**Kick-off memo: small six-axis arm on a stand, with a vacuum gripper**

We supply builders of packing machines. They want one small six-axis industrial arm, complete with stand and vacuum gripper, that they can bolt in and connect. Plan for 3,000 a year, at a works cost below 7,000 dollars without the cabinet.

**Work**
- Payload 7 kg, its centre up to 100 mm beyond the tool face and 80 mm off its axis.
- Reach 911 mm, from waist axis to wrist centre.
- Joint speeds, base to flange: 370, 310, 410, 550, 545 and 1,000°/s.
- Joint travel, same order: at least 300, 220, 250, 340, 220 and 640°.
- Repeatability ±0.05 mm.
- The gripper carries sausages of 0.5 kg, about 55 mm across, at a waist speed of 200°/s.
- Two shifts a day.

**Place**
- It bolts to a machine bed with four M12 on a 160 mm square. The foot has 230 mm square.
- Conveyor rails beside it stand up to 400 mm above the bed. With the arm raised, whatever turns with the waist must pass over them.
- Builders set arms side by side and park them facing forward. The body may then be 270 mm wide at most.
- Two fitters lift it in: 50 kg at most, all included.
- Lines are rinsed at low pressure: IP65.

**Connections**
- Tool face to ISO 9409-1-31.5-4-M5.
- Our existing cabinet: 200 V servo supply, 500 W on average, through a heavy-duty plug of size 16B. The plug may stand out behind.
- Air at 5 bar through a 6 mm tube.

**Safety**
- The arm holds its pose without power.
- If control fails at full waist speed and load, and the stop circuit has cut the power, the waist must be caught mechanically without writing off the arm.

We are a foundry and machine shop. Assembly is by hand, and heat treatment of large parts goes outside.

The designer's answer:

**1. What the load asks of each joint**

The load's centre can lie √(180² + 80²) = 197 mm from the wrist centre. With the arm level, 7 kg gives 7 × 9.81 × (0.861 + 0.197) = 73 N m at the shoulder. The links roughly double that. I size for an estimated 147 N m at the shoulder and 65 N m at the elbow, still to be tested. The wrist bend sees 7 × 9.81 × 0.197 = 13.5 N m from the load.

For reach I take 50 mm from waist to shoulder, a 440 mm upper arm, and a 420 mm forearm set 35 mm above the elbow: 50 + 440 + √(420² + 35²) = 911 mm.

**2. Gears for ±0.05 mm**

One arcminute of backlash at 0.99 m moves the tool 0.29 mm, which rules out ordinary planetary gears. All six joints get strain wave units with crossed roller bearings. The waist unit allows 400 N m of tilt, against the shoulder's peak torque of 305 N m. With the arm level at full waist speed, centrifugal force adds at least 147 / 9.81 × 6.46² = 625 N, 0.17 m above the bearing, or 106 N m. Both peaks at once would pass the limit, so the controller must lower the shoulder's peak at high waist speed. The full sum, with the weight on the shoulder's 50 mm offset, is owed before release.

**3. Motors beside the joints**

A motor in line with its gear is simplest. At the shoulder, though, a 116 mm motor on the gear's input face would end 205 mm from the middle. The width limit allows 135 mm. So each motor lies beside its joint and drives by toothed belt. The shoulder is then 242 mm wide over its cover plugs.

| Joint | Motor | Motor turns per joint turn | Joint's rating / motor's rated torque times ratio, N m | Speed at 6,500 rpm |
|---|---|---|---|---|
| J1 waist | 400 W | 96 | 82 / 122 | 406°/s |
| J2 shoulder | 600 W | 115.2 | 149 / 220 | 338°/s |
| J3 elbow | 400 W | 80 | 69 / 102 | 487°/s |
| J4 roll | 130 W | 66.7 | 16.6 / 27 | 585°/s |
| J5 bend | 130 W | 60 | 16.6 / 25 | 650°/s |
| J6 flange | 130 W | 37.5 | 9.4 / 15 | 1,040°/s |

Every motor has a spring-applied brake. It holds the pose without power, and lets the motors rest in pauses, which helps the 500 W average. The price of this layout is short motors made to order: catalogue ones with a brake are 20 to 30 mm longer.

**4. Two-cheeked joints: drive left, harness right**

Shoulder, elbow and wrist bend each turn between two cheeks. A one-sided joint would be lighter, but its harness would have to share the gear's axis. Here the gear sits in the left cheek, and a hollow stub with a ball bearing in the right one. At shoulder and elbow the harness passes through that stub.

**5. At shoulder and elbow the harness bends, it does not twist**

The shoulder turns 245°. Twisting the harness in the stub means 122° each way over about 60 mm, or 2,000°/m. A robot bundle bears about 180°/m, so it would need 0.68 m. Instead the bundle winds like a clock spring round an acetal drum that turns with the next link, under the cheek's cover. Free lengths are 445 mm at the shoulder and 505 mm at the elbow. At J1 and J4 a loose turn must take up the twist: 170° each way over 510 mm, and 190° over 390 mm. Evenly spread, that is 333 and 487°/m, so the turn's share must be worked out, and the runs lengthened if it is too small. No wire crosses J5 or J6.

**6. A wrist with its motor elsewhere**

A J6 motor in the wrist would stack 80 mm of motor on 25 mm of gear, where only 80 mm lie between bend axis and tool face. The motor stays in the forearm. A belt turns a cross shaft on the J5 axis, and mitre gears turn the J6 gear. Turning J5 therefore turns the flange too, and the controller corrects J6 by 1/50° for each degree of J5.

**7. Links as thin boxes**

An upper arm milled from solid starts as a billet of about 30 kg. At 3,000 a year and the cost aim, that loses to casting. The six links are A356, gravity die cast round sand cores, with 4 mm general walls, draft, and 2 mm of stock on machined faces. The shoulder's peak of 305 N m puts under 10 MPa into the upper arm's column, so casting and stiffness set the wall.

**8. Catching a runaway waist**

At full reach and speed, the arm with 7 kg at its tool face carries an estimated 230 J. A rigid post that gave 2 mm would see 115 kN. Mine is a steel post between two aluminium crush tubes. A lug under the turret meets it 1° past the ±170° range. The drive's peak is 178 / 0.0735 = 2.4 kN, which the tubes should bear. One should fold at about 6.3 kN over 41 mm, taking 258 J, and is then replaced. With the load's centre at its full offset the energy is about 266 J, and the waist's brake must take the rest: 2.2 × 96 = 211 N m over 32° gives up to 118 J. A 5 mm steel cover must hold the post's heel down. With the nose in the middle of the foot, the cover would overlap the foot by only 2 mm beside the nose's slot. So the nose stands 2 mm further out, and the overlap is 4 mm. It is still a weak spot: the heel's lift must be worked out, then tested.

**9. Keeping rinse water out**

Gaskets of 1 mm are squeezed to 0.8 mm under the covers. Stubs and gears in the forks have O-rings, the moving joints have lip seals, and the waist has a V-ring.

**10. Stand and gripper**

A welded steel pedestal 300 mm high puts the turret's underside 466 mm above the bed. A taller base casting would do the same, but needs a taller die. Valves sit in the forearm, and the ejector in the gripper's stem, so only clean air runs through the arm. At 0.6 bar of vacuum the 34 mm cup pulls 54 N in theory. A 0.5 kg sausage needs about 7 N for weight and swing at 200°/s.

**How the pieces are made**

- Links: A356, T6 outside, then milled and painted.
- Turret, arm, elbow and battery covers: moulded PC-ABS. Forearm covers are only 8 mm high at the edge, so they are die-cast A380 to keep the gasket squeezed between screws.
- Shafts: turned 42CrMo4. Stubs and pulleys: turned 7075. Input caps, gripper adapter and stem: turned 6061. Tool flange: turned C45, nickel plated.
- Motor plates, stop cover, brackets, connector and bottom plates: laser-cut steel, bent where needed. Pedestal: laser-cut plates welded to a sawn tube.
- Stop post: investment cast 42CrMo4. Crush tubes: bent 6063 square tube.
- Drums, guards and sleeves: moulded acetal. Gaskets: die-cut NBR. Encoder board: etched and assembled FR4.
- Bought: motors, gears, belts, bearings, seals, mitre gears, connectors, valves, ejector and cup.

**Order of assembly and service**

1. Bolt the J1 gear into the base, lay in the stop, hang the motor and fit its belt. The base stays open below.
2. Lower the turret and screw it down through the hole in its top.
3. Hold the upper arm between the cheeks. Gear goes in from the left; output screws, drum, bearing, seal and stub from the right. Then add the coil guard, motor and belt.
4. Repeat at the elbow, then fit the J4 drive and the forearm. A long driver reaches the forearm's screws through a capped hole.
5. Build the wrist and shim the mitre gears.
6. Thread, wind and tie the harnesses. They join by plugs under the elbow cover.
7. Close covers and base, set the arm on the pedestal's two pins, then add plug and gripper.

Belts are tightened by sliding the motor plates ±1.5 mm.

**Check against the brief**

| Target | Verdict |
|---|---|
| 7 kg at the stated offset | To be tested; the shoulder needs an estimated 147 of its 149 N m, so the links must first be weighed in the model, and lightened if they exceed it |
| Reach 911 mm | Met |
| Joint speeds | Motor speed and ratio allow them; the suppliers must confirm the gears' input speeds, up to 8,333 rpm at J6 |
| Joint travel | Met: 340, 245, 283, 380, 250, 720°, less two zones that the controller must close, given under the trade-offs; the gripper's hose over the full flange roll is to be tested |
| ±0.05 mm | To be tested |
| Sausages at 200°/s | To be tested |
| Two shifts a day | To be tested; a cycling test of the harness, and of the belts at shoulder and elbow, is owed, and so is a sum of the gears' life |
| M12 pattern, foot 230 mm | Met, 200 mm |
| Over 400 mm rails, arm raised | Met, 466 mm |
| Width 270 mm | Met, 242 mm |
| Mass 50 kg | Met by estimate, 41 kg |
| IP65 | To be tested |
| Tool face, 16B plug, 6 mm air at 5 bar | Met: four M5 on 31.5 mm, 16B housing, 6 mm push-in inlet |
| 200 V, 500 W average | Voltage met; power to be tested |
| Holds without power | Met, six brakes, the shoulder's with 2.2 × 115.2 = 253 N m against 147, as long as the belts are whole: each brake sits on its motor. A torn belt at shoulder or elbow would drop the arm on whoever is under it. So the manual forbids anyone to be under the arm unless it is propped, and has these two belts renewed every 4,000 hours, a year of 250 days at 16 hours. Before release, the cycling test must show that they last at least twice as long |
| Waist caught | To be tested |
| 3,000 a year | Served by dies, moulds and laser work; hand assembly of 12 a day is still to be timed |
| Cost 7,000 dollars | Not costed, and a priced parts list is needed before release; served by castings, three motor sizes for six joints, one stub for two joints, and covers that fit left and right |

Trade-offs, still open:

- The wrist gears' ratings must be agreed with their supplier.
- Below -66° at the elbow, the forearm clears the upper arm only with J4 within 5° of 0° or ±180°. The cabinet's controller must close the rest, which the buyer has yet to confirm, and 279° of elbow travel stay free at any roll.
- Near +145° at the shoulder, the upper arm meets the plug once the waist is at 150° or beyond. From 130° of waist either way, the controller must likewise stop the shoulder at +120°, which leaves it the 220° asked for.
- Between drum and next tie, the harness runs 440 mm and 195 mm without a further hold; if the cycling test shows chafing, clips must be added.

design.py (build123d, millimetres) builds the pieces and their assembly, and ends with product, the parts list, where each made piece names the folder of its shop programs. Its other words: bodies: what moves as one, the first standing still; joins: how the copies of a body hold; joints: a tree, each at 0 in the pose drawn; couples: gears, screws, belts and cables; order: each copy with the way it comes from, and how far; show: about six seconds of the product at work; stands: false if it is held, hung or bolted down; mounted: what a wall, door or bench holds; yearly: how many are made in a year; spec: the ratings, loads, sizes and flows of such a product; drives: what moves each axis; tools: tool points with their payload; harnesses: wires and cables with their ends, holds and runs, cut to length; tolerances: datums, sizes and fits that matter, by piece. Part 1 of 4:

FILE: design.py
"""Each link is drawn in its own frame: x forward, y to the robot's left, z up, the origin on its joint.
Belts run on the left of each fork and the harness on the right."""

import functools
import math
from bisect import bisect
from collections import namedtuple
from itertools import accumulate

from build123d import *


# ---------------------------------------------------------------- axes
SHOULDER_X, SHOULDER_Z = 50, 330
UPPER_ARM, ELBOW_RISE, FOREARM, WRIST = 440, 35, 420, 80
POSE = {"J1": -96, "J2": 0, "J3": 0, "J4": 0, "J5": -90, "J6": 0}
RANGE = {"J1": (-170, 170), "J2": (-100, 145), "J3": (-70, 213), "J4": (-190, 190), "J5": (-125, 125), "J6": (-360, 360)}

# ---------------------------------------------------------------- common sizes
WALL, RIM, STOCK, DRAFT = 4, 5, 2, 2  # cast wall, rim under a cover, machining stock, degrees
PRINT, PAD_BEVEL = 25, 0.8  # length of a core print; what is left of a pad's cast bevel once it is milled
GAP = 1.5  # between two links
LEAD, BREAK = 0.5, 0.4  # lead-in chamfer, and the chamfer of a cut edge that a hand meets
SLIP, JOURNAL = 0.04, 0.01  # clearance of a pilot, interference of a bearing seat m5
BOND, END_PLAY = 0.02, 0.3  # play of a bearing seat that takes retaining compound, and behind the ring that sets itself in it
OVERSIZE, CAP_SQUEEZE = 0.3, 0.4  # of a rubber-cased seal in its seat, and of the end cap's wall
GASKET, GASKET_SET = 1, 0.8  # as cut, and squeezed
PITCH = {3: 0.5, 4: 0.7, 5: 0.8, 6: 1, 8: 1.25, 10: 1.5, 12: 1.75}
CLEAR = {3: 3.4, 4: 4.5, 5: 5.5, 6: 6.6, 8: 9, 10: 11, 12: 13.5}
HEAD = {3: (5.5, 2.5), 4: (7, 3), 5: (8.5, 4), 6: (10, 5), 8: (13, 6), 10: (16, 8)}  # ISO 4762: head, key
BEARINGS = {"684": (4, 9, 4), "688": (8, 16, 5), "6800": (10, 19, 5), "6803": (17, 26, 5), "6806": (30, 42, 7), "6810": (50, 65, 7)}
SEALED = ("6800", "6803", "6806", "6810")  # with contact seals; the first two shut the grease of the gears off from the belts
CLIPS = {14: (12, 23, 1.3), 6: (5, 11, 0.7)}  # DIN 6799 by its shaft: groove, outside, thickness
SEAL_RISE, SEAL_W = 14, 7  # a gear's lip seal: its outside less its bore, and the depth of its seat
THIN_SEAL_W = 4  # the seal in front of a stub's bearing
MARK_W = 2.5  # a zero mark on each side of every joint; a key of this width enters both at zero
UP = (Align.CENTER, Align.CENTER, Align.MIN)
DOWN = (Align.CENTER, Align.CENTER, Align.MAX)


def polar(r, degrees, about=(0, 0)):
    return about[0] + r * math.cos(math.radians(degrees)), about[1] + r * math.sin(math.radians(degrees))


def ring(circle, count, start=0):
    return tuple(polar(circle / 2, start + 360 * k / count) for k in range(count))


def corners(x, y):
    return (x, -y), (x, y), (-x, y), (-x, -y)


def oblong(length, width, r):
    """Outline of a rounded rectangle."""
    return tuple((x, y, r) for x, y in corners(length / 2 - r, width / 2 - r))


def frame(origin, z, x):
    return Plane(origin, x_dir=x, z_dir=z).location


def lift(z):
    return Pos(0, 0, z)


FLIP = Rot(180, 0, 0)
RADIAL = frame((0, 0, 0), (1, 0, 0), (0, 0, 1))  # looks out along x, with its own x along z

# ---------------------------------------------------------------- drives
Bolts = namedtuple("Bolts", "m points")
SHIM = 0.5  # a shim of 0.2 to 0.8 is chosen for each mitre gear: it lies on the bearing that takes the thrust, and sets the mounting distance
# Input stage, along the gear's axis from its input face: the wave generator's two ends, the bearings and where they begin.
# shim: between the shaft's shoulder and the pilot bearing; the other bearing then has so much more room to set itself in the cap.
Stage = namedtuple("Stage", "wave bore key spigot cap_t hub_d collar_d bearing bearing_z pilot pilot_z end_d end_z shim", defaults=(0,))
MAIN_STAGE = Stage((-19, -5), 14, 5, 4, 5, 34, 19.5, "6803", 1, "688", -34, 14, 22)
BEND_STAGE = Stage((-12, -5), 6, 2, 3.5, 2.5, 22, 12, "6800", -3.5, "684", -21, 8, 11)
ROLL_STAGE = BEND_STAGE._replace(collar_d=10, bearing="688", bearing_z=7.5, pilot_z=-20, end_d=6, end_z=39, shim=SHIM)
# Strain wave units with a crossed roller bearing, which allows tilt (N m). out, pin: the screws and the dowel (d, x, y) of the output.
# The hollow ones are sealed and greased for life, and have an input tube (outside, bore, length); sunk: how far the housing reaches through its seat.
Gear = namedtuple("Gear", "size ratio flange_d flange_t body_d length hub_t bolts out_d out pin stage tube tilt grams sunk", defaults=(0,))
GEARS = {
    "J1": Gear(25, 80, 126, 10, 104, 36, 14, Bolts(5, ring(115, 12, 15)), 84, Bolts(6, ring(44, 12, 15)), (5, 34, 0), BEND_STAGE, (38, 28, 9), 400, 2100, 8.5),
    "J2": Gear(32, 80, 110, 10, 90, 58, 14, Bolts(5, ring(100, 12, 15)), 70, Bolts(8, ring(45, 8, 22.5)), (5, 30, 0), MAIN_STAGE, None, 250, 2100),
    "J3": Gear(25, 80, 93, 15, 72, 43, 14, Bolts(5, ring(83, 12, 15)), 54, Bolts(6, ring(34, 8, 22.5)), (5, 23, 0), MAIN_STAGE, None, 140, 1150),
    "J4": Gear(17, 50, 86, 8, 70, 32, 12, Bolts(4, ring(78, 8, 22.5)), 56, Bolts(4, ring(32, 8, 22.5)), (4, 23, 0), BEND_STAGE, (30, 20, 17.5), 124, 900),
    "J5": Gear(17, 80, 70, 3.5, 54, 26, 9, Bolts(3, ring(62, 6)), 40, Bolts(4, ring(32, 6, 30)), (4, -16, 0), BEND_STAGE, None, 60, 420),
    "J6": Gear(14, 50, 56, 22, 56, 25, 9, Bolts(3, ring(49, 6)), 40, Bolts(3, ring(32.5, 8, 22.5)), (4, 15.75, 0), ROLL_STAGE, None, 50, 340),
}
OUT_PROUD, OUT_PILOT, OUT_PIN = 3, 2, 6  # an output stands out of its housing and sits so deep in its link; its dowel is pressed in so far
PIN_PROUD, SUNK_D = 4, 90  # the rest of that dowel; the pilot of a sunk housing
# A shaft's end: the pulley goes on a key, up to a shoulder, and a countersunk screw draws a cap against it.
End = namedtuple("End", "shoulder length key key_l m screw_l cap_t")
ENDS = {14: End(17, 14, 5, 12, 5, 12, 3), 8: End(10, 7.5, 2, 6, 3, 8, 2)}
CAP_SPIGOT = 0.7
Frame = namedtuple("Frame", "side round corner pilot bolts shaft shaft_l cap_l plate_t ears")
FRAME_60 = Frame(60, 66, 79, 50, Bolts(5, ring(70, 4, 45)), 14, 22, 20, 4, Bolts(4, corners(9, 37.5)))
FRAME_42 = Frame(42, 47, 54, 30, Bolts(3, ring(48, 4, 45)), 8, 13, 16, 3, Bolts(3, corners(7, 29)))
Motor = namedtuple("Motor", "watts torque amps brake frame length brake_l grams")
MOTOR_600, MOTOR_400 = Motor(600, 1.91, 4.2, 2.2, FRAME_60, 116, 22, 1850), Motor(400, 1.27, 2.8, 2.2, FRAME_60, 96, 22, 1500)
MOTOR_130 = Motor(130, 0.41, 1, 0.45, FRAME_42, 80, 16, 600)
MOTORS = {"J1": MOTOR_400, "J2": MOTOR_600, "J3": MOTOR_400, "J4": MOTOR_130, "J5": MOTOR_130, "J6": MOTOR_130}
SLIDE = 1.5  # a motor plate moves so far each way to tighten its belt
Tooth = namedtuple("Tooth", "pitch cord groove depth flange lip belt back")  # HTD profiles; a flange stands lip above the teeth
HTD_5M, HTD_3M = Tooth(5, 0.57, 3.2, 2.1, 1.5, 2, 12, 1.7), Tooth(3, 0.38, 1.9, 1.2, 1, 1.5, 6, 1.2)
BELT_PLAY, FLARE, TUBE_PILOT = 1.5, 0.3, 3  # between two flanges; their flare; a hollow pulley sits so deep on its tube
Pulley = namedtuple("Pulley", "tooth teeth bore cap bolts", defaults=(None, None))
PULLEYS = {"Pulley 25-5M": Pulley(HTD_5M, 25, 14, "25-5M"), "Pulley 36-5M": Pulley(HTD_5M, 36, 14, "25-5M"),
           "Pulley 30-3M": Pulley(HTD_3M, 30, 8, "30-3M"), "Pulley 40-3M": Pulley(HTD_3M, 40, 8, "40-3M"),
           "Hollow pulley 30-5M": Pulley(HTD_5M, 30, GEARS["J1"].tube[1], bolts=Bolts(3, ring(33.5, 6))),
           "Hollow pulley 40-3M": Pulley(HTD_3M, 40, GEARS["J4"].tube[1], bolts=Bolts(3, ring(25, 4)))}
TUBE_WALL = 5
BELTS = {"J1": (235, "Pulley 25-5M", "Hollow pulley 30-5M"), "J2": (430, "Pulley 25-5M", "Pulley 36-5M"), "J3": (460, "Pulley 25-5M", "Pulley 25-5M"),
         "J4": (207, "Pulley 30-3M", "Hollow pulley 40-3M"), "J5": (300, "Pulley 40-3M", "Pulley 30-3M"), "J6": (405, "Pulley 40-3M", "Pulley 30-3M")}  # length, driver, driven
MITRE_MODULE, MITRE_TEETH, MITRE_FACE, MITRE_HUB, MITRE_BACK, MITRE_PIN_Z = 0.8, 20, 3.5, 13, 16, 13  # the last two from the cone's apex
MITRE_SEAT, MITRE_PIN = 9, (2, 12)
Stub = namedtuple("Stub", "bearing seal flange_d flange_t pilot wall bolts")
MAIN_STUB, WRIST_STUB = Stub("6810", 55, 88, 4, 68, 10, Bolts(5, ring(78, 6, 30))), Stub("6806", 35, 60, 3.5, 44, 6, Bolts(3, ring(52, 6)))
SLEEVE_WALL, SLEEVE_DRAFT, SLEEVE_OUT, COLLAR = 1, 0.6, 7, 1.5
STUB_BORE, CROSS_BEARINGS = 44, (19, 36)  # the cross shaft's bearings begin so far from the wrist centre

# ---------------------------------------------------------------- clock springs of the harness at J2 and J3
# hand: 1 winds anticlockwise, seen from the cover; clock: the way from the axis to the drum's tie, in the moving link;
# laps: whole turns from the cheek's bracket to that tie; length: the free length between the two
Coil = namedtuple("Coil", "hand clock laps length")
COILS = {"J2": Coil(-1, 270, 1, 445), "J3": Coil(1, 285, 2, 505)}
DRUM_D, DRUM_WALL, DRUM_DRAFT, DRUM_PLAY, DRUM_EDGE = 42.5, 2, 1, 0.15, 0.6  # at its root; degrees; round its collar and key; the radius of its rim
DRUM_SEAT, DRUM_KEY, DRUM_KEY_R, HUB_LIP = 62.5, 5, 29.5, 3  # the recess for its collar, and the notch for its key, in the lip behind the stub's bearing
DRUM_GATE, DRUM_GATE_DEEP, DRUM_TIE, TIE_SLOT = (30, 130), 15, 6.5, (6, 2.5)  # the gate's angles from the tie; gate and tie from the drum's end
GUARD_WALL, GUARD_R, GUARD_BORE, GUARD_PLAY, STUB_LIP = 1.5, 3, 43, 0.15, (0.5, 1.2)  # the guard snaps over a lip on the stub's flange: proud, wide
GUARD_SKIRT, GUARD_FLOOR = MAIN_STUB.flange_d / 2 + STUB_LIP[0] + GUARD_PLAY, MAIN_STUB.flange_t + MAIN_STUB.bolts.m
GUARD_TOP = GUARD_FLOOR + GUARD_WALL
HOOK_W, HOOK_R, HOOK_LEDGE = 8, MAIN_STUB.flange_d / 2 + 0.1, MAIN_STUB.flange_t - STUB_LIP[1] - 0.1
HOOKS, SHUT_OFF = [Rot(0, 0, angle) for angle in (60, 180, 300)], 5  # degrees of taper in the window over each hook


def pitch_r(pulley):
    return pulley.teeth * pulley.tooth.pitch / (2 * math.pi)


def centres(axis):
    """Distance of the two pulleys that a stock belt gives."""
    length, a, b = BELTS[axis][0], *(pitch_r(PULLEYS[name]) for name in BELTS[axis][1:])
    free = length - math.pi * (a + b)
    return (free + math.sqrt(free ** 2 - 8 * (a - b) ** 2)) / 4


# ---------------------------------------------------------------- pedestal and base
PEDESTAL_H = 300
TOP_PLATE, TOP_T, COLUMN, COLUMN_WALL, COLUMN_R = 220, 15, 100, 4, 8
FOOT_PLATE, FOOT_PLATE_T, ANCHORS = 200, 12, Bolts(12, corners(80, 80))
VENT_D = 30  # vents the column
FOOT, FOOT_T, FOOT_BOLTS = 190, 15, Bolts(10, corners(80, 80))
BASE_R, BASE_H, BASE_DRAFT = 93, 165, 1.5
FOOT_PIN, FOOT_PIN_SUNK, FOOT_SHANKS, FOOT_PINS = (8, 20), 13, (8, 6), ((82, -60), (82, 60))  # a dowel and a diamond pin locate the foot
DECK_UNDER, J1_SEAT, TUB_R, J1_MOTOR_Z = 130, 141, 83, 102
BOX_X, BOX_W, BOX_H = -112, 118, 148  # the connector box at the rear
PANEL_Z, PANEL_W, PANEL_H, PANEL_T = 77, 106, 126, 4
PANEL_WINDOW, PANEL_BOLTS = oblong(100, 82, 8), Bolts(4, corners(56, 46))
BATTERY_Y, BATTERY_Z, BATTERY_PAD = 97, 70, (104, 122)
BOTTOM_D, BOTTOM_T, BOTTOM_DEEP, BOTTOM_BOLTS = 184, 1.5, 5, Bolts(4, ring(172, 8))
# The J1 stop: a lug under the turret meets a steel post one degree past the range. The post stands between two aluminium crush tubes in a curved pocket.
# They bear the drive's peak (2.4 kN) unharmed; in an overrun one folds at about 6.3 kN over 40 mm, takes the 230 J of 7 kg at full reach and speed, and is renewed.
STOP_R, STOP_FLOOR, STOP_LANE, STOP_NOSE, STOP_TUBE, STOP_TUBE_WALL, STOP_TRIGGER = 73.5, 135.5, 17, (10, 11), 15, 1, 6
STOP_FOOT, STOP_SPAN, STOP_BLOCK, STOP_STROKE = 18, 47, 15, 32  # degrees: half the post's foot, a tube, its abutment and the post's travel
STOP_NOSE_OUT = 2  # the nose stands so far outside the middle of the post's foot, which leaves the cover 4 to hold the foot by
# The lug strikes above the tubes and would tip the post: the cover holds its heel down, and lies on the J1 gear's flange under the four nearest of its screws.
STOP_H, STOP_COVER_Z, STOP_COVER_T = BASE_H - STOP_FLOOR, J1_SEAT + GEARS["J1"].flange_t, 5
LUG_Z = STOP_COVER_Z + STOP_COVER_T + GAP
J1_BOLTS = GEARS["J1"].bolts
STOP_BOLTS, J1_BARE_BOLTS = Bolts(J1_BOLTS.m, J1_BOLTS.points[-2:] + J1_BOLTS.points[:2]), Bolts(J1_BOLTS.m, J1_BOLTS.points[2:-2])
V_RING, V_GROOVE = 160, (8, 6.5)  # the seal between base and turret: its seat, and the groove's width and depth

# ---------------------------------------------------------------- links: rows (along, from, to, half width, fullness)
RING_R, TURRET_FLOOR, TURRET_TOP, ACCESS_D = 92, 178, 259, 55
LIFT_PAD, LIFT_PAD_D, LIFT_M = (34, 89, 184), 22, 8  # a pad for an eyebolt on each side: x, y, z
RING_TOP, DECK_R, DECK_TOP = 186, 40, 210
TURRET_SILL = BASE_H + GAP + V_GROOVE[1] + WALL  # the pockets in the cheeks end a wall above the seal's groove
BULGE = ((28, 196, 12), (28, 247, 12), (-53, 238, 21), (-48, 207, 26))  # the motor's housing between the cheeks: circles (x, z, r)
WEB = ((16, 200, 30), (60, 318, 48), (-25, 225, 45))  # from the ring up to each cheek
WEB_POCKET = ((12, 201, 22), (42, 247, 24))
TURRET_WINDOW = ((-32, 220, 31), (2, 235, 18))  # the harness leaves into the right cheek
ARM_ROWS = [(-60, -60, 60, 66, 8), (12, -59, 58, 66, 8), (56, -54, 50, 66, 6.5), (120, -49, 45, 67, 5.5), (190, -50, 48, 68, 5.5), (240, -54, 54, 72, 5.5),
            (280, -57, 57, 76, 5.5), (345, -58, 58, 76, 5.5), (400, -46, 46, 70, 5.5)]
FOREARM_ROWS = [(75.5, -48, 48, 48, 2), (100, -49, 49, 49, 2), (140, -50, 50, 45, 2.5), (185, -51, 51, 38, 4.5), (230, -51, 51, 37, 5), (330, -49.5, 49.5, 37, 5),
                (410, -48, 48, 37, 5), (FOREARM + 48, -48, 48, 37, 5)]
ELBOW_ROWS = [(0, -51, 90, 50, 20), (28, -49, 88.5, 49.3, 24), (52, -41, 86, 48.7, 35), (78, -14, 83.5, 48, 47)]  # the last is the corner radius
ELBOW_BACK, ELBOW_TAPER, ELBOW_FRONT, ELBOW_HUB_R = -56, 4, 76, 49
J4_DECK, J4_SEAT, J4_TUB_R, J4_MOTOR_X, J4_SWING = 51, 60, 44, 30, 2
J4_LEDGE, J4_BOLTS = (29, 73, 21, 32), Bolts(4, ((36, 25.5), (51, 25.5), (66, 25.5)))  # the J4 motor's plate lies on a ledge beside the motor
FOREARM_FLOOR, VALVE_X, BULKHEAD_X, BULKHEAD_D = 98, 222, 366, 42
SOCKET_X, OUTLET_X, EXHAUST_X, FOREARM_TOP = 250, 292, 322, 48.5
SHOULDER_HUB_R, CROTCH, CROTCH_R, SCOOP = 56, 118, 30, oblong(108, 104, 38)
CROTCH_WALL, ARM_CORE_TOP = 8, 336  # the core follows the crotch up to the floors of the cheeks, and leaves no heavy corner
ARM_FIXINGS = ((39, 52, 124), (43, 52, 214))  # tapped holes for the user's equipment, left and right: x, y, z
WRIST_R, WRIST_NOSE_R, FLANGE_T = 42, 28.5, 9
J2_DROP = 110  # the shoulder motor lies so far under J2
J2_BACK = math.sqrt(centres("J2") ** 2 - J2_DROP ** 2)
# A fork: its joint, the way to its motor, the half width of the link inside, and the height of its rims.
Fork = namedtuple("Fork", "axis at toward half rim stub")
SHOULDER = Fork("J2", (SHOULDER_X, SHOULDER_Z), (-J2_BACK, 0, -J2_DROP), 68, 94, MAIN_STUB)
ELBOW = Fork("J3", (0, UPPER_ARM), (0, 0, -1), 51, 84, MAIN_STUB)
KNUCKLE = Fork("J5", (FOREARM, 0), (-1, 0, 0), 29, 42, WRIST_STUB)

# ---------------------------------------------------------------- covers: an outline is a band round circles (x, y, r); a screw is (circle, angle)
Cover = namedtuple("Cover", "outline high edge wall m screws panel drops port root", defaults=((), 0, 0))  # root: the radius of its inside corners
J2_LOBE, J2_MOTOR_LOBE = (0, 0, 66), (centres("J2"), 0, 52)
TURRET_COVER = Cover((J2_LOBE, (85, -172, -120), J2_MOTOR_LOBE, (85, 172, -120)), 25, 18, 2.5, 4,
                     ((J2_LOBE, 180), (J2_LOBE, 90), (J2_LOBE, -90), (J2_MOTOR_LOBE, 0), (J2_MOTOR_LOBE, 62), (J2_MOTOR_LOBE, -62)), None, port=10, root=1)
J3_LOBE, J3_MOTOR_LOBE = (0, 0, 57), (centres("J3"), 0, 52)
ARM_COVER = Cover((J3_LOBE, J3_MOTOR_LOBE), 27, 22, 2.5, 4,
                  ((J3_LOBE, 180), (J3_LOBE, 80), (J3_LOBE, -80), (J3_MOTOR_LOBE, 0), ((125, 0, 53.3), 88), ((125, 0, 53.3), -88)), None, root=1.25)
J5_LOBE, HEELS = (0, 0, 44), ((212, -29, 18), (212, 29, 18))
FOREARM_COVER = Cover((J5_LOBE, *HEELS), 8, 5, 2, 3,
                      ((J5_LOBE, 180), (J5_LOBE, 90), (J5_LOBE, -90), ((122, 0, 45.7), 91), ((122, 0, 45.7), -91), (HEELS[0], -45), (HEELS[1], 45)),
                      (((0, 0, 29), (190, 0, 32)), 14.5), tuple(((8, y, 3.5), (30, y, 1.5)) for y in (-34, 34)))
BACK_H, BACK_W, BACK_R = (size + 2 * ELBOW_BACK * math.tan(math.radians(ELBOW_TAPER)) for size in (ELBOW_ROWS[0][2] - ELBOW_ROWS[0][1], 2 * ELBOW_ROWS[0][3], 2 * ELBOW_ROWS[0][4]))
BACK_OUTLINE, LID_OUTLINE = oblong(BACK_H, BACK_W, BACK_R / 2), oblong(92, 88, 10)
ELBOW_COVER = Cover(BACK_OUTLINE, 20, 13, 2.5, 4, tuple(zip(BACK_OUTLINE, (-45, 45, 135, -135))), None, root=1.25)
BATTERY_LID = Cover(LID_OUTLINE, 9, 4, 2.5, 3, tuple(zip(LID_OUTLINE, (-45, 45, 135, -135))), (((24, -22, 9), (24, 22, 9)), 13), root=1.25)
COVER_DRAFT, COVER_SEAT, SEAT_R = 3, 3, 0.6  # degrees; the height of a screw's seat, and the radius round it
INSET = {3: 4, 4: 5}  # a cover screw from the edge, and the radius of its boss

# ---------------------------------------------------------------- tool flange ISO 9409-1-31.5-4-M5, and gripper
ISO_PILOT, ISO_RECESS, ISO_RECESS_DEEP, ISO_BOLTS, ISO_PIN, ISO_PIN_AT = 40, 20, 4, Bolts(5, ring(31.5, 4, 45)), 5, ring(31.5, 1)
FLANGE_SPIGOT, FLANGE_PIN_L = 16, 20  # the spigot centres the flange; a diamond pin clocks it, and goes on into the tool
ADAPTER_D, ADAPTER_T, STEM_BOLTS = 58, 10, Bolts(4, ring(49, 4))
STEM_D, STEM_L, STEM_FLANGE, STEM_POCKET, STEM_PORT, STEM_WAY = 40, 140, 3, (20, 45), 75, 10.2
EJECTOR_M, EJECTOR_D, EJECTOR_L = 8, 7, 30  # the cartridge lies across the stem
NIPPLE_L, CUP_D, CUP_L = 22, 34, 26
SAUSAGE_D, SAUSAGE_L = 55, 240

# ---------------------------------------------------------------- faces that things are fixed to, in their link's frame
J1_FACE = frame((0, 0, J1_SEAT - GEARS["J1"].sunk), (0, 0, -1), (1, 0, 0))
STOP_FACE = lift(STOP_FLOOR) * Rot(0, 0, 180)
STOP_COVER_FACE = STOP_FACE * lift(STOP_COVER_Z - STOP_FLOOR)
UNDERSIDE = frame((0, 0, 0), (0, 0, -1), (1, 0, 0))
PANEL_FACE = frame((BOX_X, 0, PANEL_Z), (-1, 0, 0), (0, 0, 1))
BATTERY_FACE = frame((0, BATTERY_Y, BATTERY_Z), (0, 1, 0), (0, 0, 1))
TURRET_FACE = frame((0, 0, BASE_H + GAP), (0, 0, -1), (1, 0, 0))
J4_FACE = frame((J4_SEAT, 0, ELBOW_RISE), (-1, 0, 0), (0, 0, -1)) * Rot(0, 0, J4_SWING)
BACK_FACE = frame((ELBOW_BACK, 0, (ELBOW_ROWS[0][1] + ELBOW_ROWS[0][2]) / 2), (-1, 0, 0), (0, 0, 1))
ROOT_FACE = frame((ELBOW_FRONT + GAP, 0, 0), (-1, 0, 0), (0, 0, -1))
J6_FACE = frame((WRIST - FLANGE_T - GEARS["J6"].length, 0, 0), (-1, 0, 0), (0, 0, 1))
NOSE_FACE = J6_FACE * lift(ROLL_STAGE.cap_t) * FLIP


def seat_y(fork):
    """The floor of a cheek, on which gear or stub sits."""
    return fork.half + GAP + fork.stub.wall


def cheek(fork, hand, y):
    """On a fork's axis, looking out of the left (1) or right (-1) cheek, x toward the motor."""
    return frame((fork.at[0], hand * y, fork.at[1]), (0, hand, 0), fork.toward)


def flank(hand, y):
    """On the axis of the link inside a fork, looking out of one side."""
    return frame((0, hand * y, 0), (0, hand, 0), (1, 0, 0))


# ================================================================ outlines and sculpted bodies
def straights(outline, grow=0):
    """The straights of a band laid anticlockwise round circles; one of negative radius presses in from outside."""
    found = []
    for a, b in zip(outline, outline[1:] + outline[:1]):
        normal = math.degrees(math.atan2(b[1] - a[1], b[0] - a[0]) - math.acos((a[2] - b[2]) / math.dist(a[:2], b[:2])))
        found.append((polar(a[2] + grow, normal, a), polar(b[2] + grow, normal, b)))
    return found


def band(outline, grow=0):
    """The face inside an outline."""
    lines = straights(outline, grow)
    with BuildSketch() as face:
        with BuildLine():
            for (start, end), (following, _) in zip(lines, lines[1:] + lines[:1]):
                TangentArc(end, following, tangent=Line(start, end) % 1)
        make_face()
    return face.sketch


def sector(r0, r1, start, end):
    """The face between two radii and two angles."""
    with BuildSketch() as face:
        with BuildLine():
            Line(polar(r0, start), polar(r1, start))
            ThreePointArc(polar(r1, start), polar(r1, (start + end) / 2), polar(r1, end))
            Line(polar(r1, end), polar(r0, end))
            ThreePointArc(polar(r0, end), polar(r0, (start + end) / 2), polar(r0, start))
        make_face()
    return face.sketch


def chamfered(profile):
    """The corners (r, z) of a turned profile; a third number chamfers that corner."""
    points = []
    for before, corner, after in zip(profile[-1:] + profile[:-1], profile, profile[1:] + profile[:1]):
        shares = [(other, corner[2] / math.dist(corner[:2], other[:2])) for other in (before, after)] if corner[2:] else [(corner, 0)]
        points += [tuple(corner[k] + (other[k] - corner[k]) * share for k in (0, 1)) for other, share in shares]
    return points


def revolved(profile):
    """A body of revolution about z."""
    with BuildPart() as piece:
        with BuildSketch(Plane.XZ):
            with BuildLine():
                Polyline(*chamfered(profile), close=True)
            make_face()
        revolve(axis=Axis.Z)
    return piece.part


def disc(at, d, z0, z1, mode=Mode.ADD, points=((0, 0),)):
    """Adds or cuts cylinders along the z of a frame."""
    with Locations(*[at * Pos(x, y, z0) for x, y in points]):
        Cylinder(d / 2, z1 - z0, align=UP, mode=mode)


def slab(at, sketch, z0, z1, mode=Mode.ADD, taper=0):
    """Adds or cuts a sketch, extruded along the z of a frame."""
    extrude(at * lift(z0) * sketch, z1 - z0, dir=Plane(at).z_dir, taper=taper, mode=mode)


def section(x, y0, y1, half, n, slope):
    """The outline across X at x. n: 2 an ellipse, 6 nearly square. Both halves lean in from the parting z = 0 by slope, the draft."""
    y, wide, edges = (y0 + y1) / 2, (y1 - y0) / 2, []
    for high in (half, -half):
        lean = min(slope * half, 0.6 * wide) * min(n - 2, 1)
        turns = [k * math.pi / 400 for k in range(401)]
        rise = [abs(math.sin(t)) ** (2 / n) if 0 < k < 400 else 0 for k, t in enumerate(turns)]
        fine = [Vector(x, y + (wide - lean * r) * math.copysign(abs(math.cos(t)) ** (2 / n), math.cos(t)), high * r) for t, r in zip(turns, rise)]
        run = [0, *accumulate((b - a).length for a, b in zip(fine, fine[1:]))]
        spots = [(bisect(run, s := run[-1] * k / 12) - 1, s) for k in range(1, 12)]
        points = [fine[0], *(fine[i] + (fine[i + 1] - fine[i]) * ((s - run[i]) / (run[i + 1] - run[i])) for i, s in spots), fine[-1]]
        ways = [Vector(0, -lean, way * high).normalized() * (run[-1] / 12) for way in (1, -1)]
        edges.append(Edge.make_spline(points, ways, parameters=list(range(13)), scale=False))
    return Wire(edges)


def barrel(row, depth):
    """Rows that close an end over depth, round the joint's axis."""
    x, y0, y1, half, n = row
    y = (y0 + y1) / 2
    return [(x + depth * (1 - math.sqrt(1 - f * f)), y + (y0 - y) * f, y + (y1 - y) * f, half * (1 - (1 - f) ** 4 * 0.15), n - (n - 2) * (1 - f) ** 2)
            for f in (0.12, 0.2, 0.3, 0.4, 0.5, 0.6, 0.7, 0.8, 0.87, 0.93, 0.97, 0.99, 1)]


def even(rows):
    """Rows at even steps, on curves that pass through the given ones and never overshoot them."""
    steps = [math.hypot(b[0] - a[0], max(abs(v - u) for u, v in zip(a[1:4], b[1:4]))) for a, b in zip(rows, rows[1:])]
    rates = [[(v - u) / h for u, v in zip(a, b)] for a, b, h in zip(rows, rows[1:], steps)]
    slopes = [rates[0], *([2 * p * q / (p + q) if p * q > 0 else 0 for p, q in zip(a, b)] for a, b in zip(rates, rates[1:])), rates[-1]]
    out, count = [], min(max(round(sum(steps) / 15), 20), 40)
    for i in range(count):
        s, k = i * sum(steps) / (count - 1), 0
        while k < len(steps) - 1 and s > steps[k]:
            s, k = s - steps[k], k + 1
        t, h = s / steps[k], steps[k]
        out.append([(1 + 2 * t) * (1 - t) ** 2 * a + t * (1 - t) ** 2 * h * p + t * t * (3 - 2 * t) * b + t * t * (t - 1) * h * q
                    for a, b, p, q in zip(rows[k], rows[k + 1], slopes[k], slopes[k + 1])])
    return out


def body(rows, at, wall=0, start=None, end=None):
    """A smooth solid along the x of a plane, drafted from that plane. start, end: a barrel of that depth closes that end. With wall: the room inside."""
    if wall:
        pairs = [(rows[max(k - 1, 0)], rows[min(k + 1, len(rows) - 1)]) for k in range(len(rows))]
        rows = [(r[0], *(r[i] + way * wall * math.hypot(1, (b[i] - a[i]) / (b[0] - a[0])) for i, way in ((1, 1), (2, -1), (3, -1))), r[4]) for r, (a, b) in zip(rows, pairs)]
    for way, depth in ((1, start), (-1, end)):
        if depth:
            first, *rest = rows[::way]
            rows = (barrel((first[0] + way * wall, *first[1:]), way * (depth - wall)) + rest)[::way]
    rows = even(rows)
    pairs = [(rows[max(k - 1, 0)], rows[min(k + 1, len(rows) - 1)]) for k in range(len(rows))]
    steep = [min(math.hypot(1, max(abs(b[1] - a[1]), abs(b[2] - a[2])) / (b[0] - a[0])), 2) for a, b in pairs]
    return Solid.make_loft([at * section(*r, math.tan(math.radians(DRAFT)) * s) for r, s in zip(rows, steep)])


UPRIGHT = Plane((0, 0, 0), x_dir=(0, 0, 1), z_dir=(0, 1, 0))  # rows along z, from and to in x
LYING = Plane((0, 0, 0), x_dir=(1, 0, 0), z_dir=(0, -1, 0))  # rows along x, from and to in z

# ================================================================ machined features: each lies in a frame on its face, z toward the tool
# A rim of that width, milled flat; island: something stands higher inside it; broken: its outer edge is chamfered
Facing = namedtuple("Facing", "at outline wide island broken", defaults=(12, False, True))
Pad = namedtuple("Pad", "at points length width")  # spot faces, drawn out along x
# raw: the cored size; a fit is H7, with a lead-in where there is room for one; in_line: bored through the seat opposite
Seat = namedtuple("Seat", "at d depth raw fit in_line lead", defaults=(False, False, True))
BackFace = namedtuple("BackFace", "at d depth bore")  # a seat for screw heads on the far side of a wall
Holes = namedtuple("Holes", "at points d depth")
Taps = namedtuple("Taps", "at points m depth fine", defaults=(None,))
Reamed = namedtuple("Reamed", "at points d depth")  # H7, for dowels
Mouths = namedtuple("Mouths", "at points d")  # the broken edges of holes that lie open
Groove = namedtuple("Groove", "at d width depth")  # a ring groove outside that diameter
Mark = namedtuple("Mark", "at length depth")  # a zero mark, along x


def pitch_of(taps):
    return taps.fine or PITCH[taps.m]


def pilot_depth(taps):
    return taps.depth + 2 * pitch_of(taps)


def cutters(f):
    """What a feature takes away."""
    if isinstance(f, Facing):
        face = band(f.outline, 7) - band(f.outline, -f.wide - 1) if f.island else band(f.outline, 7)
        return [f.at * Solid.extrude(face.face(), (0, 0, 4 * STOCK))]
    if isinstance(f, Seat):
        r = f.d / 2
        mouth = [(r, -LEAD), (r + LEAD, 0), (r, 0)] if f.fit and f.lead else []
        return [f.at * revolved([(0, -f.depth), (r, -f.depth), *mouth, (r, STOCK + 1), (0, STOCK + 1)])]
    if isinstance(f, BackFace):
        return [f.at * lift(-f.depth - 2 * STOCK) * Solid.make_cylinder(f.d / 2, 2 * STOCK)]
    if isinstance(f, Groove):
        return [f.at * revolved([(f.d / 2, -f.depth), (f.d / 2 + f.width, -f.depth), (f.d / 2 + f.width, 1), (f.d / 2, 1)])]
    if isinstance(f, Mark):
        return [f.at * lift(-f.depth) * Solid.extrude(band(((0, 0, MARK_W / 2), (f.length, 0, MARK_W / 2))).face(), (0, 0, f.depth + STOCK))]
    if isinstance(f, Pad) and f.length:
        tool = Solid.extrude(band(((-f.length / 2, 0, f.width / 2), (f.length / 2, 0, f.width / 2))).face(), (0, 0, 3 * STOCK))
    elif isinstance(f, Pad):
        tool = Solid.make_cylinder(f.width / 2, 6 * STOCK)
    elif isinstance(f, Holes):
        tool = lift(-f.depth) * Solid.make_cylinder(f.d / 2, f.depth + 1)
    elif isinstance(f, Mouths):
        tool = revolved([(0, -f.d / 2 - BREAK), (f.d / 2 + 2 * BREAK, BREAK), (0, BREAK)])
    elif isinstance(f, Reamed):
        r = f.d / 2
        tool = revolved([(0, -f.depth - 0.6), (r - 0.1, -f.depth - 0.6), (r - 0.1, -f.depth), (r, -f.depth), (r, 1), (0, 1)])
    else:
        r, core = f.m / 2, (f.m - pitch_of(f)) / 2
        tool = revolved([(0, -pilot_depth(f)), (core, -pilot_depth(f)), (core, -f.depth), (r, -f.depth), (r, 1), (0, 1)])
    return [f.at * Pos(x, y) * tool for x, y in f.points]


def machine(features):
    """Cuts the features from the piece that is being built."""
    add([tool for f in features for tool in cutters(f)], mode=Mode.SUBTRACT)


def border(shape, at):
    """The outer edge of the widest flat face that lies in a frame."""
    flats = [face for face in shape.faces().filter_by(Plane(at)) if abs(Plane(at).to_local_coords(face.center()).Z) < 0.01]
    return max((face.outer_wire() for face in flats), key=lambda wire: wire.length)


def round_outline(r):
    return (-0.5, 0, r), (0.5, 0, r)


# ================================================================ covers and gaskets
def cover_screws(cover):
    return tuple(polar(circle[2] - INSET[cover.m], angle, circle) for circle, angle in cover.screws)


def notches(cover, r):
    """An outline from each screw out through the cover's edge."""
    return [((*at, r), (*polar(20, angle, at), r)) for at, (_, angle) in zip(cover_screws(cover), cover.screws)]


def opening(cover):
    """The clear way inside a rim and its screw bosses."""
    with BuildSketch() as face:
        add(band(cover.outline, -RIM))
        for boss in notches(cover, INSET[cover.m]):
            add(band(boss), mode=Mode.SUBTRACT)
    return face.sketch


def creases(shape):
    """The edges at which two faces meet at an angle."""
    normals = {}
    for face in shape.faces():
        for edge in face.edges():
            normals.setdefault(edge, []).append(face.normal_at(edge @ 0.5))
    return [edge for edge, found in normals.items() if found[0].get_angle(found[-1]) > 10]


def cut_notches(cover, wall):
    """Takes the screw notches out of a cover's body, or with wall their bosses out of its room."""
    top = cover.high + 1
    for notch in notches(cover, HEAD[cover.m][0] / 2 + 0.5 + wall + top * math.tan(math.radians(DRAFT))):
        with BuildPart(mode=Mode.PRIVATE) as cut:
            extrude(lift(top) * -band(notch).face(), top + 1 if wall else top - COVER_SEAT, taper=DRAFT)
            if cover.root and not wall:
                fillet(cut.edges().group_by(Axis.Z)[0], SEAT_R)
        add(cut.part, mode=Mode.SUBTRACT)


@functools.cache
def cover_body(cover, wall=0):
    """The outside of a cover with its screw notches, or with wall the room in it."""
    with BuildPart() as dome:
        extrude(band(cover.outline, -wall), cover.high - wall, taper=COVER_DRAFT)
        if cover.edge < 2 * wall and cover.root:  # in a flat lid, the radius under the top runs on round the bosses
            cut_notches(cover, wall)
            fillet([edge for edge in creases(dome.part) if abs((edge % 0.5).Z) > 0.5], cover.edge - wall + 0.1)
            fillet(dome.edges().group_by(Axis.Z)[-1], cover.edge - wall)
        else:
            fillet(dome.edges().group_by(Axis.Z)[-1], cover.edge - wall)
            cut_notches(cover, wall)
            if wall and cover.root:
                fillet([edge for edge in creases(dome.part) if edge.center().Z > 0.1], cover.root)
        if cover.panel:
            slab(Pos(), band(cover.panel[0], -wall / 2), cover.high - wall, cover.panel[1] - wall, taper=35)
            fillet(dome.edges().group_by(Axis.Z)[-1], cover.edge - wall)
            if cover.root:
                fillet(dome.faces().filter_by(Plane.XY).sort_by(Axis.Z)[-2].inner_wires()[0].edges(), cover.root + wall)
        for drop in cover.drops * (not wall):
            slab(Pos(), band(drop), cover.high, cover.high + 2, taper=20)
    return dome.part


def make_cover(cover):
    with BuildPart() as piece:
        add(cover_body(cover))
        add(cover_body(cover, cover.wall), mode=Mode.SUBTRACT)
        disc(Pos(), CLEAR[cover.m], 0, COVER_SEAT, Mode.SUBTRACT, cover_screws(cover))
        if cover.port:
            disc(Pos(), cover.port, 0, cover.high, Mode.SUBTRACT)
    return piece.part


def make_gasket(cover):
    with BuildPart() as piece:
        extrude(band(cover.outline, -0.5), GASKET)
        extrude(opening(cover), GASKET, mode=Mode.SUBTRACT)
        disc(Pos(), CLEAR[cover.m], 0, GASKET, Mode.SUBTRACT, cover_screws(cover))
    return piece.part


def rim_features(at, cover):
    return [Facing(at, cover.outline), Taps(at, cover_screws(cover), cover.m, 2 * cover.m - 0.5)]


# ================================================================ castings: a skin with stock, cores with their prints, and what is machined
def faced(skin, cores, features):
    """A casting with its rims milled flat, and their edges broken."""
    rims = [f for f in features if isinstance(f, Facing)]
    with BuildPart() as piece:
        add(skin)
        for core in cores:
            add(core, mode=Mode.SUBTRACT)
        for rim in rims:
            machine([rim])
        chamfer([edge for rim in rims if rim.broken for edge in border(piece.part, rim.at).edges()], BREAK)
    return piece.part


def finished(skin, cores, features):
    with BuildPart() as piece:
        add(faced(skin, cores, features))
        machine([f for f in features if not isinstance(f, Facing)])
    return piece.part


def add_cheeks(fork, cover, root):
    """The two rims that carry a fork's covers, drafted outward from y = root."""
    for hand in (1, -1):
        slab(cheek(fork, hand, 0), band(cover.outline, (fork.rim - root) * math.tan(math.radians(DRAFT))), root, fork.rim + STOCK, taper=DRAFT)


def leave_pads(at, size, deep, wide=30):
    """Takes the two pads for a motor plate out of a core."""
    x, y = size.ears.points[1]
    for hand in (1, -1):
        slab(at * Pos(0, hand * (y + wide / 2 - 5)), band(oblong(2 * x + 10, wide, 4.5)), -deep, STOCK, Mode.SUBTRACT)


def pad_features(at, size, wide=14):
    x, y = size.ears.points[1]
    return [Pad(at, ((0, y), (0, -y)), 2 * (x + SLIDE), wide), Taps(at, size.ears.points, size.ears.m, 2 * size.ears.m + 1)]


def fork_features(fork, cover):
    """Rims, and the seats for the gear on the left and the stub on the right."""
    gear, stub = GEARS[fork.axis], fork.stub
    found = []
    for hand, flange, bore, bolts in ((1, gear.flange_d, gear.body_d, gear.bolts), (-1, stub.flange_d, stub.pilot, stub.bolts)):
        floor = cheek(fork, hand, seat_y(fork))
        found += [*rim_features(cheek(fork, hand, fork.rim), cover), Seat(floor * lift(1), flange + 0.6, 1, bore - 2 * STOCK),
                  Seat(floor, bore, stub.wall + 0.5, bore - 2 * STOCK, True, hand < 0), Taps(floor, bolts.points, bolts.m, stub.wall + 2 * PITCH[bolts.m])]
    return found


def add_cheek_rooms(fork, cover):
    """The pockets under a fork's covers, with prints, and the cored bores in their floors."""
    gear, stub = GEARS[fork.axis], fork.stub
    for hand, flange, bore in ((1, gear.flange_d, gear.body_d), (-1, stub.flange_d, stub.pilot)):
        at = cheek(fork, hand, 0)
        slab(at, opening(cover), fork.half + GAP + WALL, fork.rim + PRINT)
        disc(at, flange + 30, fork.half, seat_y(fork) + 1, Mode.SUBTRACT)
        disc(at, bore - 2 * STOCK, fork.half + GAP, fork.rim)


def output_y(fork):
    """Where a gear's output face meets the link inside the fork."""
    return seat_y(fork) + GEARS[fork.axis].flange_t - GEARS[fork.axis].length


def web(gear):
    """The wall that an output's screws go through."""
    return gear.out.m + 0.5


def hub_bores(fork):
    """The seal's seat on the gear's side, and the way through on the stub's side."""
    return GEARS[fork.axis].body_d + SEAL_RISE, BEARINGS[fork.stub.bearing][1] - (5 if fork.stub is MAIN_STUB else 2)


def bearing_depth(stub):
    """The seat of a stub's bearing and seal in the link."""
    return THIN_SEAL_W + 1.5 + BEARINGS[stub.bearing][2]


def shape_hub_core(fork):
    """Leaves the two hubs of the link inside a fork standing in its core, and gives the core its print."""
    gear, (mouth, way), boss = GEARS[fork.axis], hub_bores(fork), fork.half - bearing_depth(fork.stub) - HUB_LIP
    disc(flank(1, 0), mouth + 2 * WALL, fork.half - SEAL_W - WALL, fork.half + 5, Mode.SUBTRACT)
    disc(flank(1, 0), gear.body_d + 2 + 2 * WALL, output_y(fork) - web(gear) - 1, fork.half + 5, Mode.SUBTRACT)
    disc(flank(-1, 0), way + 15, boss, fork.half + 5, Mode.SUBTRACT)
    disc(flank(-1, 0), way - 2 * STOCK, boss - 2, fork.half + PRINT)


def hub_cup(fork):
    """The recess that takes the gear, as cast."""
    r, floor = GEARS[fork.axis].body_d / 2 + 0.5 - STOCK, output_y(fork) + OUT_PILOT + 1
    return flank(1, 0) * revolved([(0, floor), (r, floor), (r + 1.2, fork.half + PRINT), (0, fork.half + PRINT)])


def output_features(at, gear, deep, wall, sealed=True):
    """The recess for a gear whose output face lies deep under a face: seal seat, pilot, screw holes and dowel hole."""
    raw, face = gear.body_d + 2 - 2 * STOCK, at * lift(-deep)
    room = [Seat(at, gear.body_d + SEAL_RISE, SEAL_W, raw, True), Seat(at, gear.body_d + 2, deep - OUT_PILOT, raw)] if sealed else []
    return [*room, Seat(face * lift(OUT_PILOT), gear.out_d, OUT_PILOT, 0, True), Holes(face, gear.out.points, CLEAR[gear.out.m], wall + STOCK),
            Reamed(face, [gear.pin[1:]], gear.pin[0], OUT_PIN if gear.tube else wall + STOCK)]  # blind where the link holds the dowel


def hub_features(fork, r):
    gear, (_, way), deep = GEARS[fork.axis], hub_bores(fork), bearing_depth(fork.stub)
    left, right = flank(1, fork.half), flank(-1, fork.half)
    return [Facing(left, round_outline(r), r - gear.body_d / 2 + 1), *output_features(left, gear, fork.half - output_y(fork), web(gear)),
            Facing(right, round_outline(r), r - way / 2 + STOCK), Seat(right, way, deep + 4, way - 2 * STOCK), Seat(right, BEARINGS[fork.stub.bearing][1] + BOND, deep, way, True),
            Seat(flank(-1, 1 + web(gear) - output_y(fork)), way - 0.4, 1, 0)]


def drum_face(fork):
    """On the shoulder of the stub's bearing in the link, x toward the drum's key and tie."""
    return flank(-1, fork.half - bearing_depth(fork.stub)) * Rot(0, 0, COILS[fork.axis].clock)


def drum_features(fork):
    at = drum_face(fork)
    return [Seat(at, DRUM_SEAT, COLLAR, hub_bores(fork)[1]), Pad(at * lift(-HUB_LIP - 1), ((DRUM_KEY_R, 0),), 0, DRUM_KEY)]


def hub(fork, r):
    """The barrel of the link inside a fork: crowned for draft, with stock on both ends."""
    y = fork.half + STOCK
    return flank(1, 0) * revolved([(0, -y - 1.5), (r, -y), (r + y * math.tan(math.radians(DRAFT)), 0), (r, y), (0, y + 1.5)])

# ---------------------------------------------------------------- base
def base_skin():
    with BuildPart() as skin:
        slab(Pos(), band(oblong(FOOT, FOOT, 14)), -STOCK, FOOT_T + 1, taper=DRAFT)
        fillet(skin.edges().group_by(Axis.Z)[-1], 1.5)
        add(revolved([(0, -STOCK), (BASE_R, -STOCK), (BASE_R - (BASE_H + 2 * STOCK) * math.tan(math.radians(BASE_DRAFT)), BASE_H + STOCK), (0, BASE_H + STOCK)]))
        for at, length, width, high in ((Pos(BOX_X + 34, 0), 80, BOX_W, BOX_H), (Pos(0, BATTERY_Y - 25), BATTERY_PAD[0], 60, BATTERY_PAD[1])):
            with BuildPart() as box:
                slab(at, band(oblong(length, width, 6)), -STOCK, high, taper=BASE_DRAFT)
                fillet(box.edges().group_by(Axis.Z)[-1], 1.5)
    return skin.part


J1_PADS = frame((centres("J1"), 0, J1_MOTOR_Z + FRAME_60.plate_t), (0, 0, -1), (1, 0, 0))
FOOT_SEATS = Holes(lift(FOOT_T + 1), FOOT_BOLTS.points, 20, 1)
HOLDER, HOLDER_BOLTS = (58, 64, 16), Bolts(3, ((-35, 0), (35, 0)))
LANE = STOP_R - STOP_LANE / 2, STOP_R + STOP_LANE / 2


def base_cores():
    inner, bore, pocket = BASE_R - WALL, SUNK_D / 2 - STOCK, STOP_FOOT + STOP_SPAN + 0.2
    with BuildPart() as core:
        slab(PANEL_FACE * Pos(-1, 0), band(oblong(134, BOX_W - 16, 6)), -55, -11)
        disc(Pos(), 2 * inner - 1, DECK_UNDER, BASE_H, Mode.SUBTRACT)
        add(revolved([(0, -PRINT), (inner, -PRINT), (inner, 0), (inner - DECK_UNDER * math.tan(math.radians(BASE_DRAFT)), DECK_UNDER), (bore, DECK_UNDER), (bore, J1_SEAT + STOCK),
                      (TUB_R, J1_SEAT + STOCK), (TUB_R + 1, BASE_H + PRINT), (0, BASE_H + PRINT)]))
        slab(PANEL_FACE, band(PANEL_WINDOW), -50, PRINT)
        slab(STOP_FACE, sector(LANE[0] - 13, inner, -pocket - STOP_BLOCK, pocket + STOP_BLOCK), -9, 0, Mode.SUBTRACT)
        slab(STOP_FACE, sector(GEARS["J1"].flange_d / 2, TUB_R, -pocket, pocket), 0, J1_SEAT + STOCK - STOP_FLOOR)
        slab(STOP_FACE, sector(STOP_R + STOP_TUBE / 2 + 0.25, TUB_R + 2, -pocket - 1, pocket + 1), -1, STOP_TUBE, Mode.SUBTRACT)  # the tubes lean on this wall as they fold
        for start in (pocket, -pocket - STOP_BLOCK):
            slab(STOP_FACE, sector(LANE[0], TUB_R + 2, start, start + STOP_BLOCK), 0, STOP_TUBE, Mode.SUBTRACT)
        slab(BATTERY_FACE, band(oblong(HOLDER[0] + 2, HOLDER[1] + 2, 3)), -30, PRINT)
        slab(BATTERY_FACE * Pos(-7, 0), band(oblong(106, BATTERY_PAD[0] - 16, 6)), -35, -9)
        leave_pads(J1_PADS, FRAME_60, DECK_UNDER - J1_MOTOR_Z, 10)
        for x, y in BOTTOM_BOLTS.points:
            slab(Pos(), band(((x, y, INSET[4]), (1.2 * x, 1.2 * y, 6))), BOTTOM_DEEP - STOCK, 18, Mode.SUBTRACT)
    return [core.part]


def base_features():
    gear, top, inner = GEARS["J1"], lift(J1_SEAT), 2 * (BASE_R - WALL)
    return [Facing(UNDERSIDE * Pos(-12, -4), oblong(FOOT + 24, FOOT + 8, 14), FOOT), Seat(UNDERSIDE, BOTTOM_D + 1, BOTTOM_DEEP, inner - 26),
            Taps(UNDERSIDE * lift(-BOTTOM_DEEP), BOTTOM_BOLTS.points, 4, 8), *pad_features(J1_PADS, FRAME_60, 20), Holes(UNDERSIDE, FOOT_BOLTS.points, CLEAR[10], FOOT_T + 2),
            Reamed(UNDERSIDE, FOOT_PINS, FOOT_PIN[0], FOOT_PIN[1] - FOOT_PIN_SUNK + 1), Mark(frame((0, BASE_R - 4, BASE_H + 1), (0, 1, 0), (0, 0, -1)), 9, 1.2),
            Facing(lift(BASE_H), round_outline(BASE_R - 4)), Seat(top * lift(STOCK), gear.flange_d + 1, STOCK, SUNK_D - 2 * STOCK),
            Seat(top, SUNK_D, J1_SEAT - DECK_UNDER + 0.5, SUNK_D - 2 * STOCK, True), Taps(top, gear.bolts.points, 5, 17),
            Facing(PANEL_FACE * Pos(-3, 0), oblong(BOX_H, BOX_W, 6), BOX_W), Taps(PANEL_FACE, PANEL_BOLTS.points, 4, 8),
            Facing(BATTERY_FACE * Pos(-9, 0), oblong(*BATTERY_PAD[::-1], 6), BOX_W), Taps(BATTERY_FACE, cover_screws(BATTERY_LID) + HOLDER_BOLTS.points, 3, 6)]


def make_base():
    return finished(base_skin(), base_cores(), [*base_features(), FOOT_SEATS])


# ---------------------------------------------------------------- turret
SIDE = frame((0, 0, 0), (0, -1, 0), (1, 0, 0))  # for outlines in x and z


def turret_dome(wall=0):
    """The ring that turns on the base, with its sloping deck and the bulge over the motor."""
    r, inner = RING_R - wall, SHOULDER.half + GAP
    with BuildPart() as dome:
        with BuildSketch(Plane.XZ) as half:
            Polygon((0, BASE_H - 5), (r, BASE_H - 5), (r, RING_TOP - wall / 1.5), (DECK_R, DECK_TOP - wall), (0, DECK_TOP - wall), align=None)
            fillet(half.vertices().group_by(Axis.X)[-1].sort_by(Axis.Y)[-1], 10 - wall)
        revolve(axis=Axis.Z)
        for way in (1, -1):
            split(bisect_by=Plane(lift(BASE_H + GAP - 2 * STOCK) * Rot(way * 1.2, 0, 0)))
            extrude(SIDE * (band(BULGE, 1 - wall).face() if way > 0 else -band(BULGE, 1 - wall).face()), inner + 1, taper=DRAFT / 2)
    return dome.part


def at_foot_of_bulge(edge):
    """The inside corners between the motor's bulge, the cheeks and the deck in front."""
    spots, front = [edge @ t for t in (0, 0.5, 1)], BULGE[0][0] + BULGE[0][2]
    on_deck = all(abs(p.X - front) < 2 and RING_TOP + 4 < p.Z < DECK_TOP + 1 for p in spots) and abs(spots[0].Y - spots[2].Y) > 5
    return on_deck or all(abs(abs(p.Y) - SHOULDER.half - GAP) < 0.01 and -75 < p.X < front + 1 and RING_TOP - 3 < p.Z < TURRET_TOP + 1 for p in spots)


LIFT_FACES = [frame((LIFT_PAD[0], hand * LIFT_PAD[1], LIFT_PAD[2]), (0, hand, 0), (1, 0, 0)) for hand in (1, -1)]


def turret_skin():
    with BuildPart() as web:
        slab(SIDE, band(WEB), SHOULDER.half + GAP, SHOULDER.rim - 8, taper=DRAFT)
        fillet(web.edges().group_by(Axis.Y)[0], 10)
        mirror(about=Plane.XZ)
    with BuildPart() as skin:
        add(turret_dome())
        add(web.part)
        add_cheeks(SHOULDER, TURRET_COVER, SHOULDER.half + GAP)
        fillet(skin.edges().filter_by(at_foot_of_bulge), 5)
        slab(Pos(), stop_lug(), LUG_Z, BASE_H + GAP)
        for at in LIFT_FACES:
            add(at * revolved([(0, -18), (LIFT_PAD_D / 2 + 2, -18), (LIFT_PAD_D / 2, 1, 1 + PAD_BEVEL), (0, 1)]))
    return skin.part


def motor_face(fork, hand=1, axis=None):
    """Where a motor's flange and its plate lie in a cheek."""
    axis = axis or fork.axis
    y = seat_y(fork) + GEARS[fork.axis].flange_t + GEARS[fork.axis].stage.end_z - MOTORS[axis].frame.shaft_l
    return cheek(fork, hand, y) * Pos(centres(axis), 0)


TURRET_POST = cheek(SHOULDER, -1, seat_y(SHOULDER) + 3) * Pos(80, 0)  # cable brackets stand on these
ARM_POST = cheek(ELBOW, -1, seat_y(ELBOW) + 3) * Pos(105, 0)
BRACKET_BOLTS = Bolts(3, ((-7, 16), (7, 16)))


def leave_post(at, deep=12):
    slab(at, band(tuple((x, y, 5) for x, y in BRACKET_BOLTS.points)), -deep, STOCK, Mode.SUBTRACT)


def post_features(at):
    (x0, y), (x1, _) = BRACKET_BOLTS.points
    return [Pad(at, ((0, y),), x1 - x0, 14), Taps(at, BRACKET_BOLTS.points, 3, 7)]


def stop_lug():
    """Its flanks lie flat on the nose of the stop post."""
    short = math.radians(179 - RANGE["J1"][1])
    flank_points = [(x, x * math.tan(short) - STOP_NOSE[1] / 2 / math.cos(short)) for x in (STOP_R - STOP_NOSE[0], STOP_R + STOP_NOSE[0] / 2)]
    with BuildSketch() as face:
        Polygon(*[(x, -y) for x, y in flank_points], *flank_points[::-1], align=None)
    return face.sketch


def turret_cores():
    """The floor is 11.5 thick from the gear's output out to the ring and the cheeks."""
    gear, under = GEARS["J1"], BASE_H + GAP + 1
    with BuildPart() as core:
        add(turret_dome(WALL))
        with Locations((0, 0, TURRET_FLOOR + 1)):
            Box(4 * RING_R, 2 * SHOULDER.half, 100, align=UP, mode=Mode.INTERSECT)
        with BuildPart():
            add_cheek_rooms(SHOULDER, TURRET_COVER)
            split(bisect_by=Plane.XY.offset(TURRET_SILL))
        disc(motor_face(SHOULDER), FRAME_60.round + 2 * SLIDE + 0.6, -30, 0)
        slab(SIDE, band(TURRET_WINDOW), SHOULDER.half - 10, SHOULDER.rim)
        for y in (SHOULDER.half + GAP + WALL, 12 - SHOULDER.rim):
            slab(SIDE, band(WEB_POCKET), y, y + SHOULDER.rim - 12 - SHOULDER.half - GAP - WALL)
        leave_pads(motor_face(SHOULDER), FRAME_60, 20)
        leave_post(TURRET_POST)
        for at in LIFT_FACES:
            disc(at, 2 * LIFT_M + 2, -20, 0, Mode.SUBTRACT)
        boss, rim = gear.out_d / 2 + RIM, V_RING / 2 + STOCK
        add(revolved([(0, BASE_H - PRINT), (rim, BASE_H - PRINT), (rim, under), (boss + 3, under), (boss, BASE_H), (14, BASE_H), (14, TURRET_FLOOR + 5), (0, TURRET_FLOOR + 5)]))
        slab(Pos(), stop_lug(), LUG_Z, under, Mode.SUBTRACT)
        disc(Pos(), ACCESS_D - 2 * STOCK, TURRET_TOP - 10, TURRET_TOP + 2)
    return [core.part]


def turret_features():
    gear, out, wall = GEARS["J1"], TURRET_FACE * lift(-OUT_PILOT), TURRET_FLOOR - BASE_H - GAP - OUT_PILOT
    return [Facing(TURRET_FACE, round_outline(RING_R), island=True), Facing(TURRET_FACE, round_outline(gear.out_d / 2 + RIM), broken=False), Groove(TURRET_FACE, V_RING, *V_GROOVE),
            *output_features(TURRET_FACE, gear, OUT_PILOT, wall, False), *sleeve_seats(out, gear, wall),
            BackFace(out, ACCESS_D - 0.4, wall, sleeve_head(gear)), Seat(lift(TURRET_TOP), ACCESS_D, 6, ACCESS_D - 2 * STOCK),
            *fork_features(SHOULDER, TURRET_COVER), *pad_features(motor_face(SHOULDER), FRAME_60), *post_features(TURRET_POST),
            *(f for at in LIFT_FACES for f in (Seat(at * lift(1), LIFT_PAD_D + 2, 1, 0), Taps(at, ((0, 0),), LIFT_M, 14), Mouths(at, ((0, 0),), LIFT_M))),
            Mark(frame((0, RING_R, BASE_H), (0, 1, 0), (0, 0, 1)), 6, 1.5), Mark(frame((SHOULDER_X, SHOULDER.half, SHOULDER_Z + J2_LOBE[2] + 1), (0, 0, 1), (0, 1, 0)), 10, 1.5)]


def sleeve_head(gear):
    return gear.tube[1] + 3


def sleeve_seats(at, gear, wall):
    return [Seat(at, sleeve_head(gear), wall + 2, gear.tube[1] - 1), Seat(at, sleeve_head(gear) + COLLAR, COLLAR, sleeve_head(gear))]


def make_turret():
    return finished(turret_skin(), turret_cores(), turret_features())


# ---------------------------------------------------------------- upper arm
GATE_PAD, GATE_OUTLINE = frame((-53, 0, 205), (-1, 0, 0), (0, 0, 1)), oblong(44, 22, 10)  # the casting is gated here


def upper_arm_skin():
    with BuildPart() as skin:
        add(body(ARM_ROWS, UPRIGHT, start=60))
        add(hub(SHOULDER, SHOULDER_HUB_R))
        slab(GATE_PAD, band(GATE_OUTLINE), -6, -PAD_BEVEL)
        slab(GATE_PAD, band(GATE_OUTLINE), -PAD_BEVEL, STOCK, taper=45)
        add_cheeks(ELBOW, ARM_COVER, ELBOW.half - 6)
    return skin.part


def arm_gap(grow=0, crotch=0):
    """The room between the fork's cheeks, and the scoops that the forearm folds into at both ends of its range."""
    with BuildPart() as gap:
        with BuildSketch(Plane.YZ):
            with Locations((0, UPPER_ARM)):
                RectangleRounded(2 * (ELBOW.half + GAP + crotch), 2 * (CROTCH + crotch), CROTCH_R + crotch)
        extrude(amount=80, both=True)
        for angle, rise, length in zip(RANGE["J3"], (ELBOW_RISE - 1, ELBOW_RISE + 3), (230, 160)):
            slab(Pos(0, 0, UPPER_ARM) * Rot(0, -angle, 0) * frame((0, 0, rise), (1, 0, 0), (0, 0, 1)), band(SCOOP, grow), 60, length)
    return gap.part
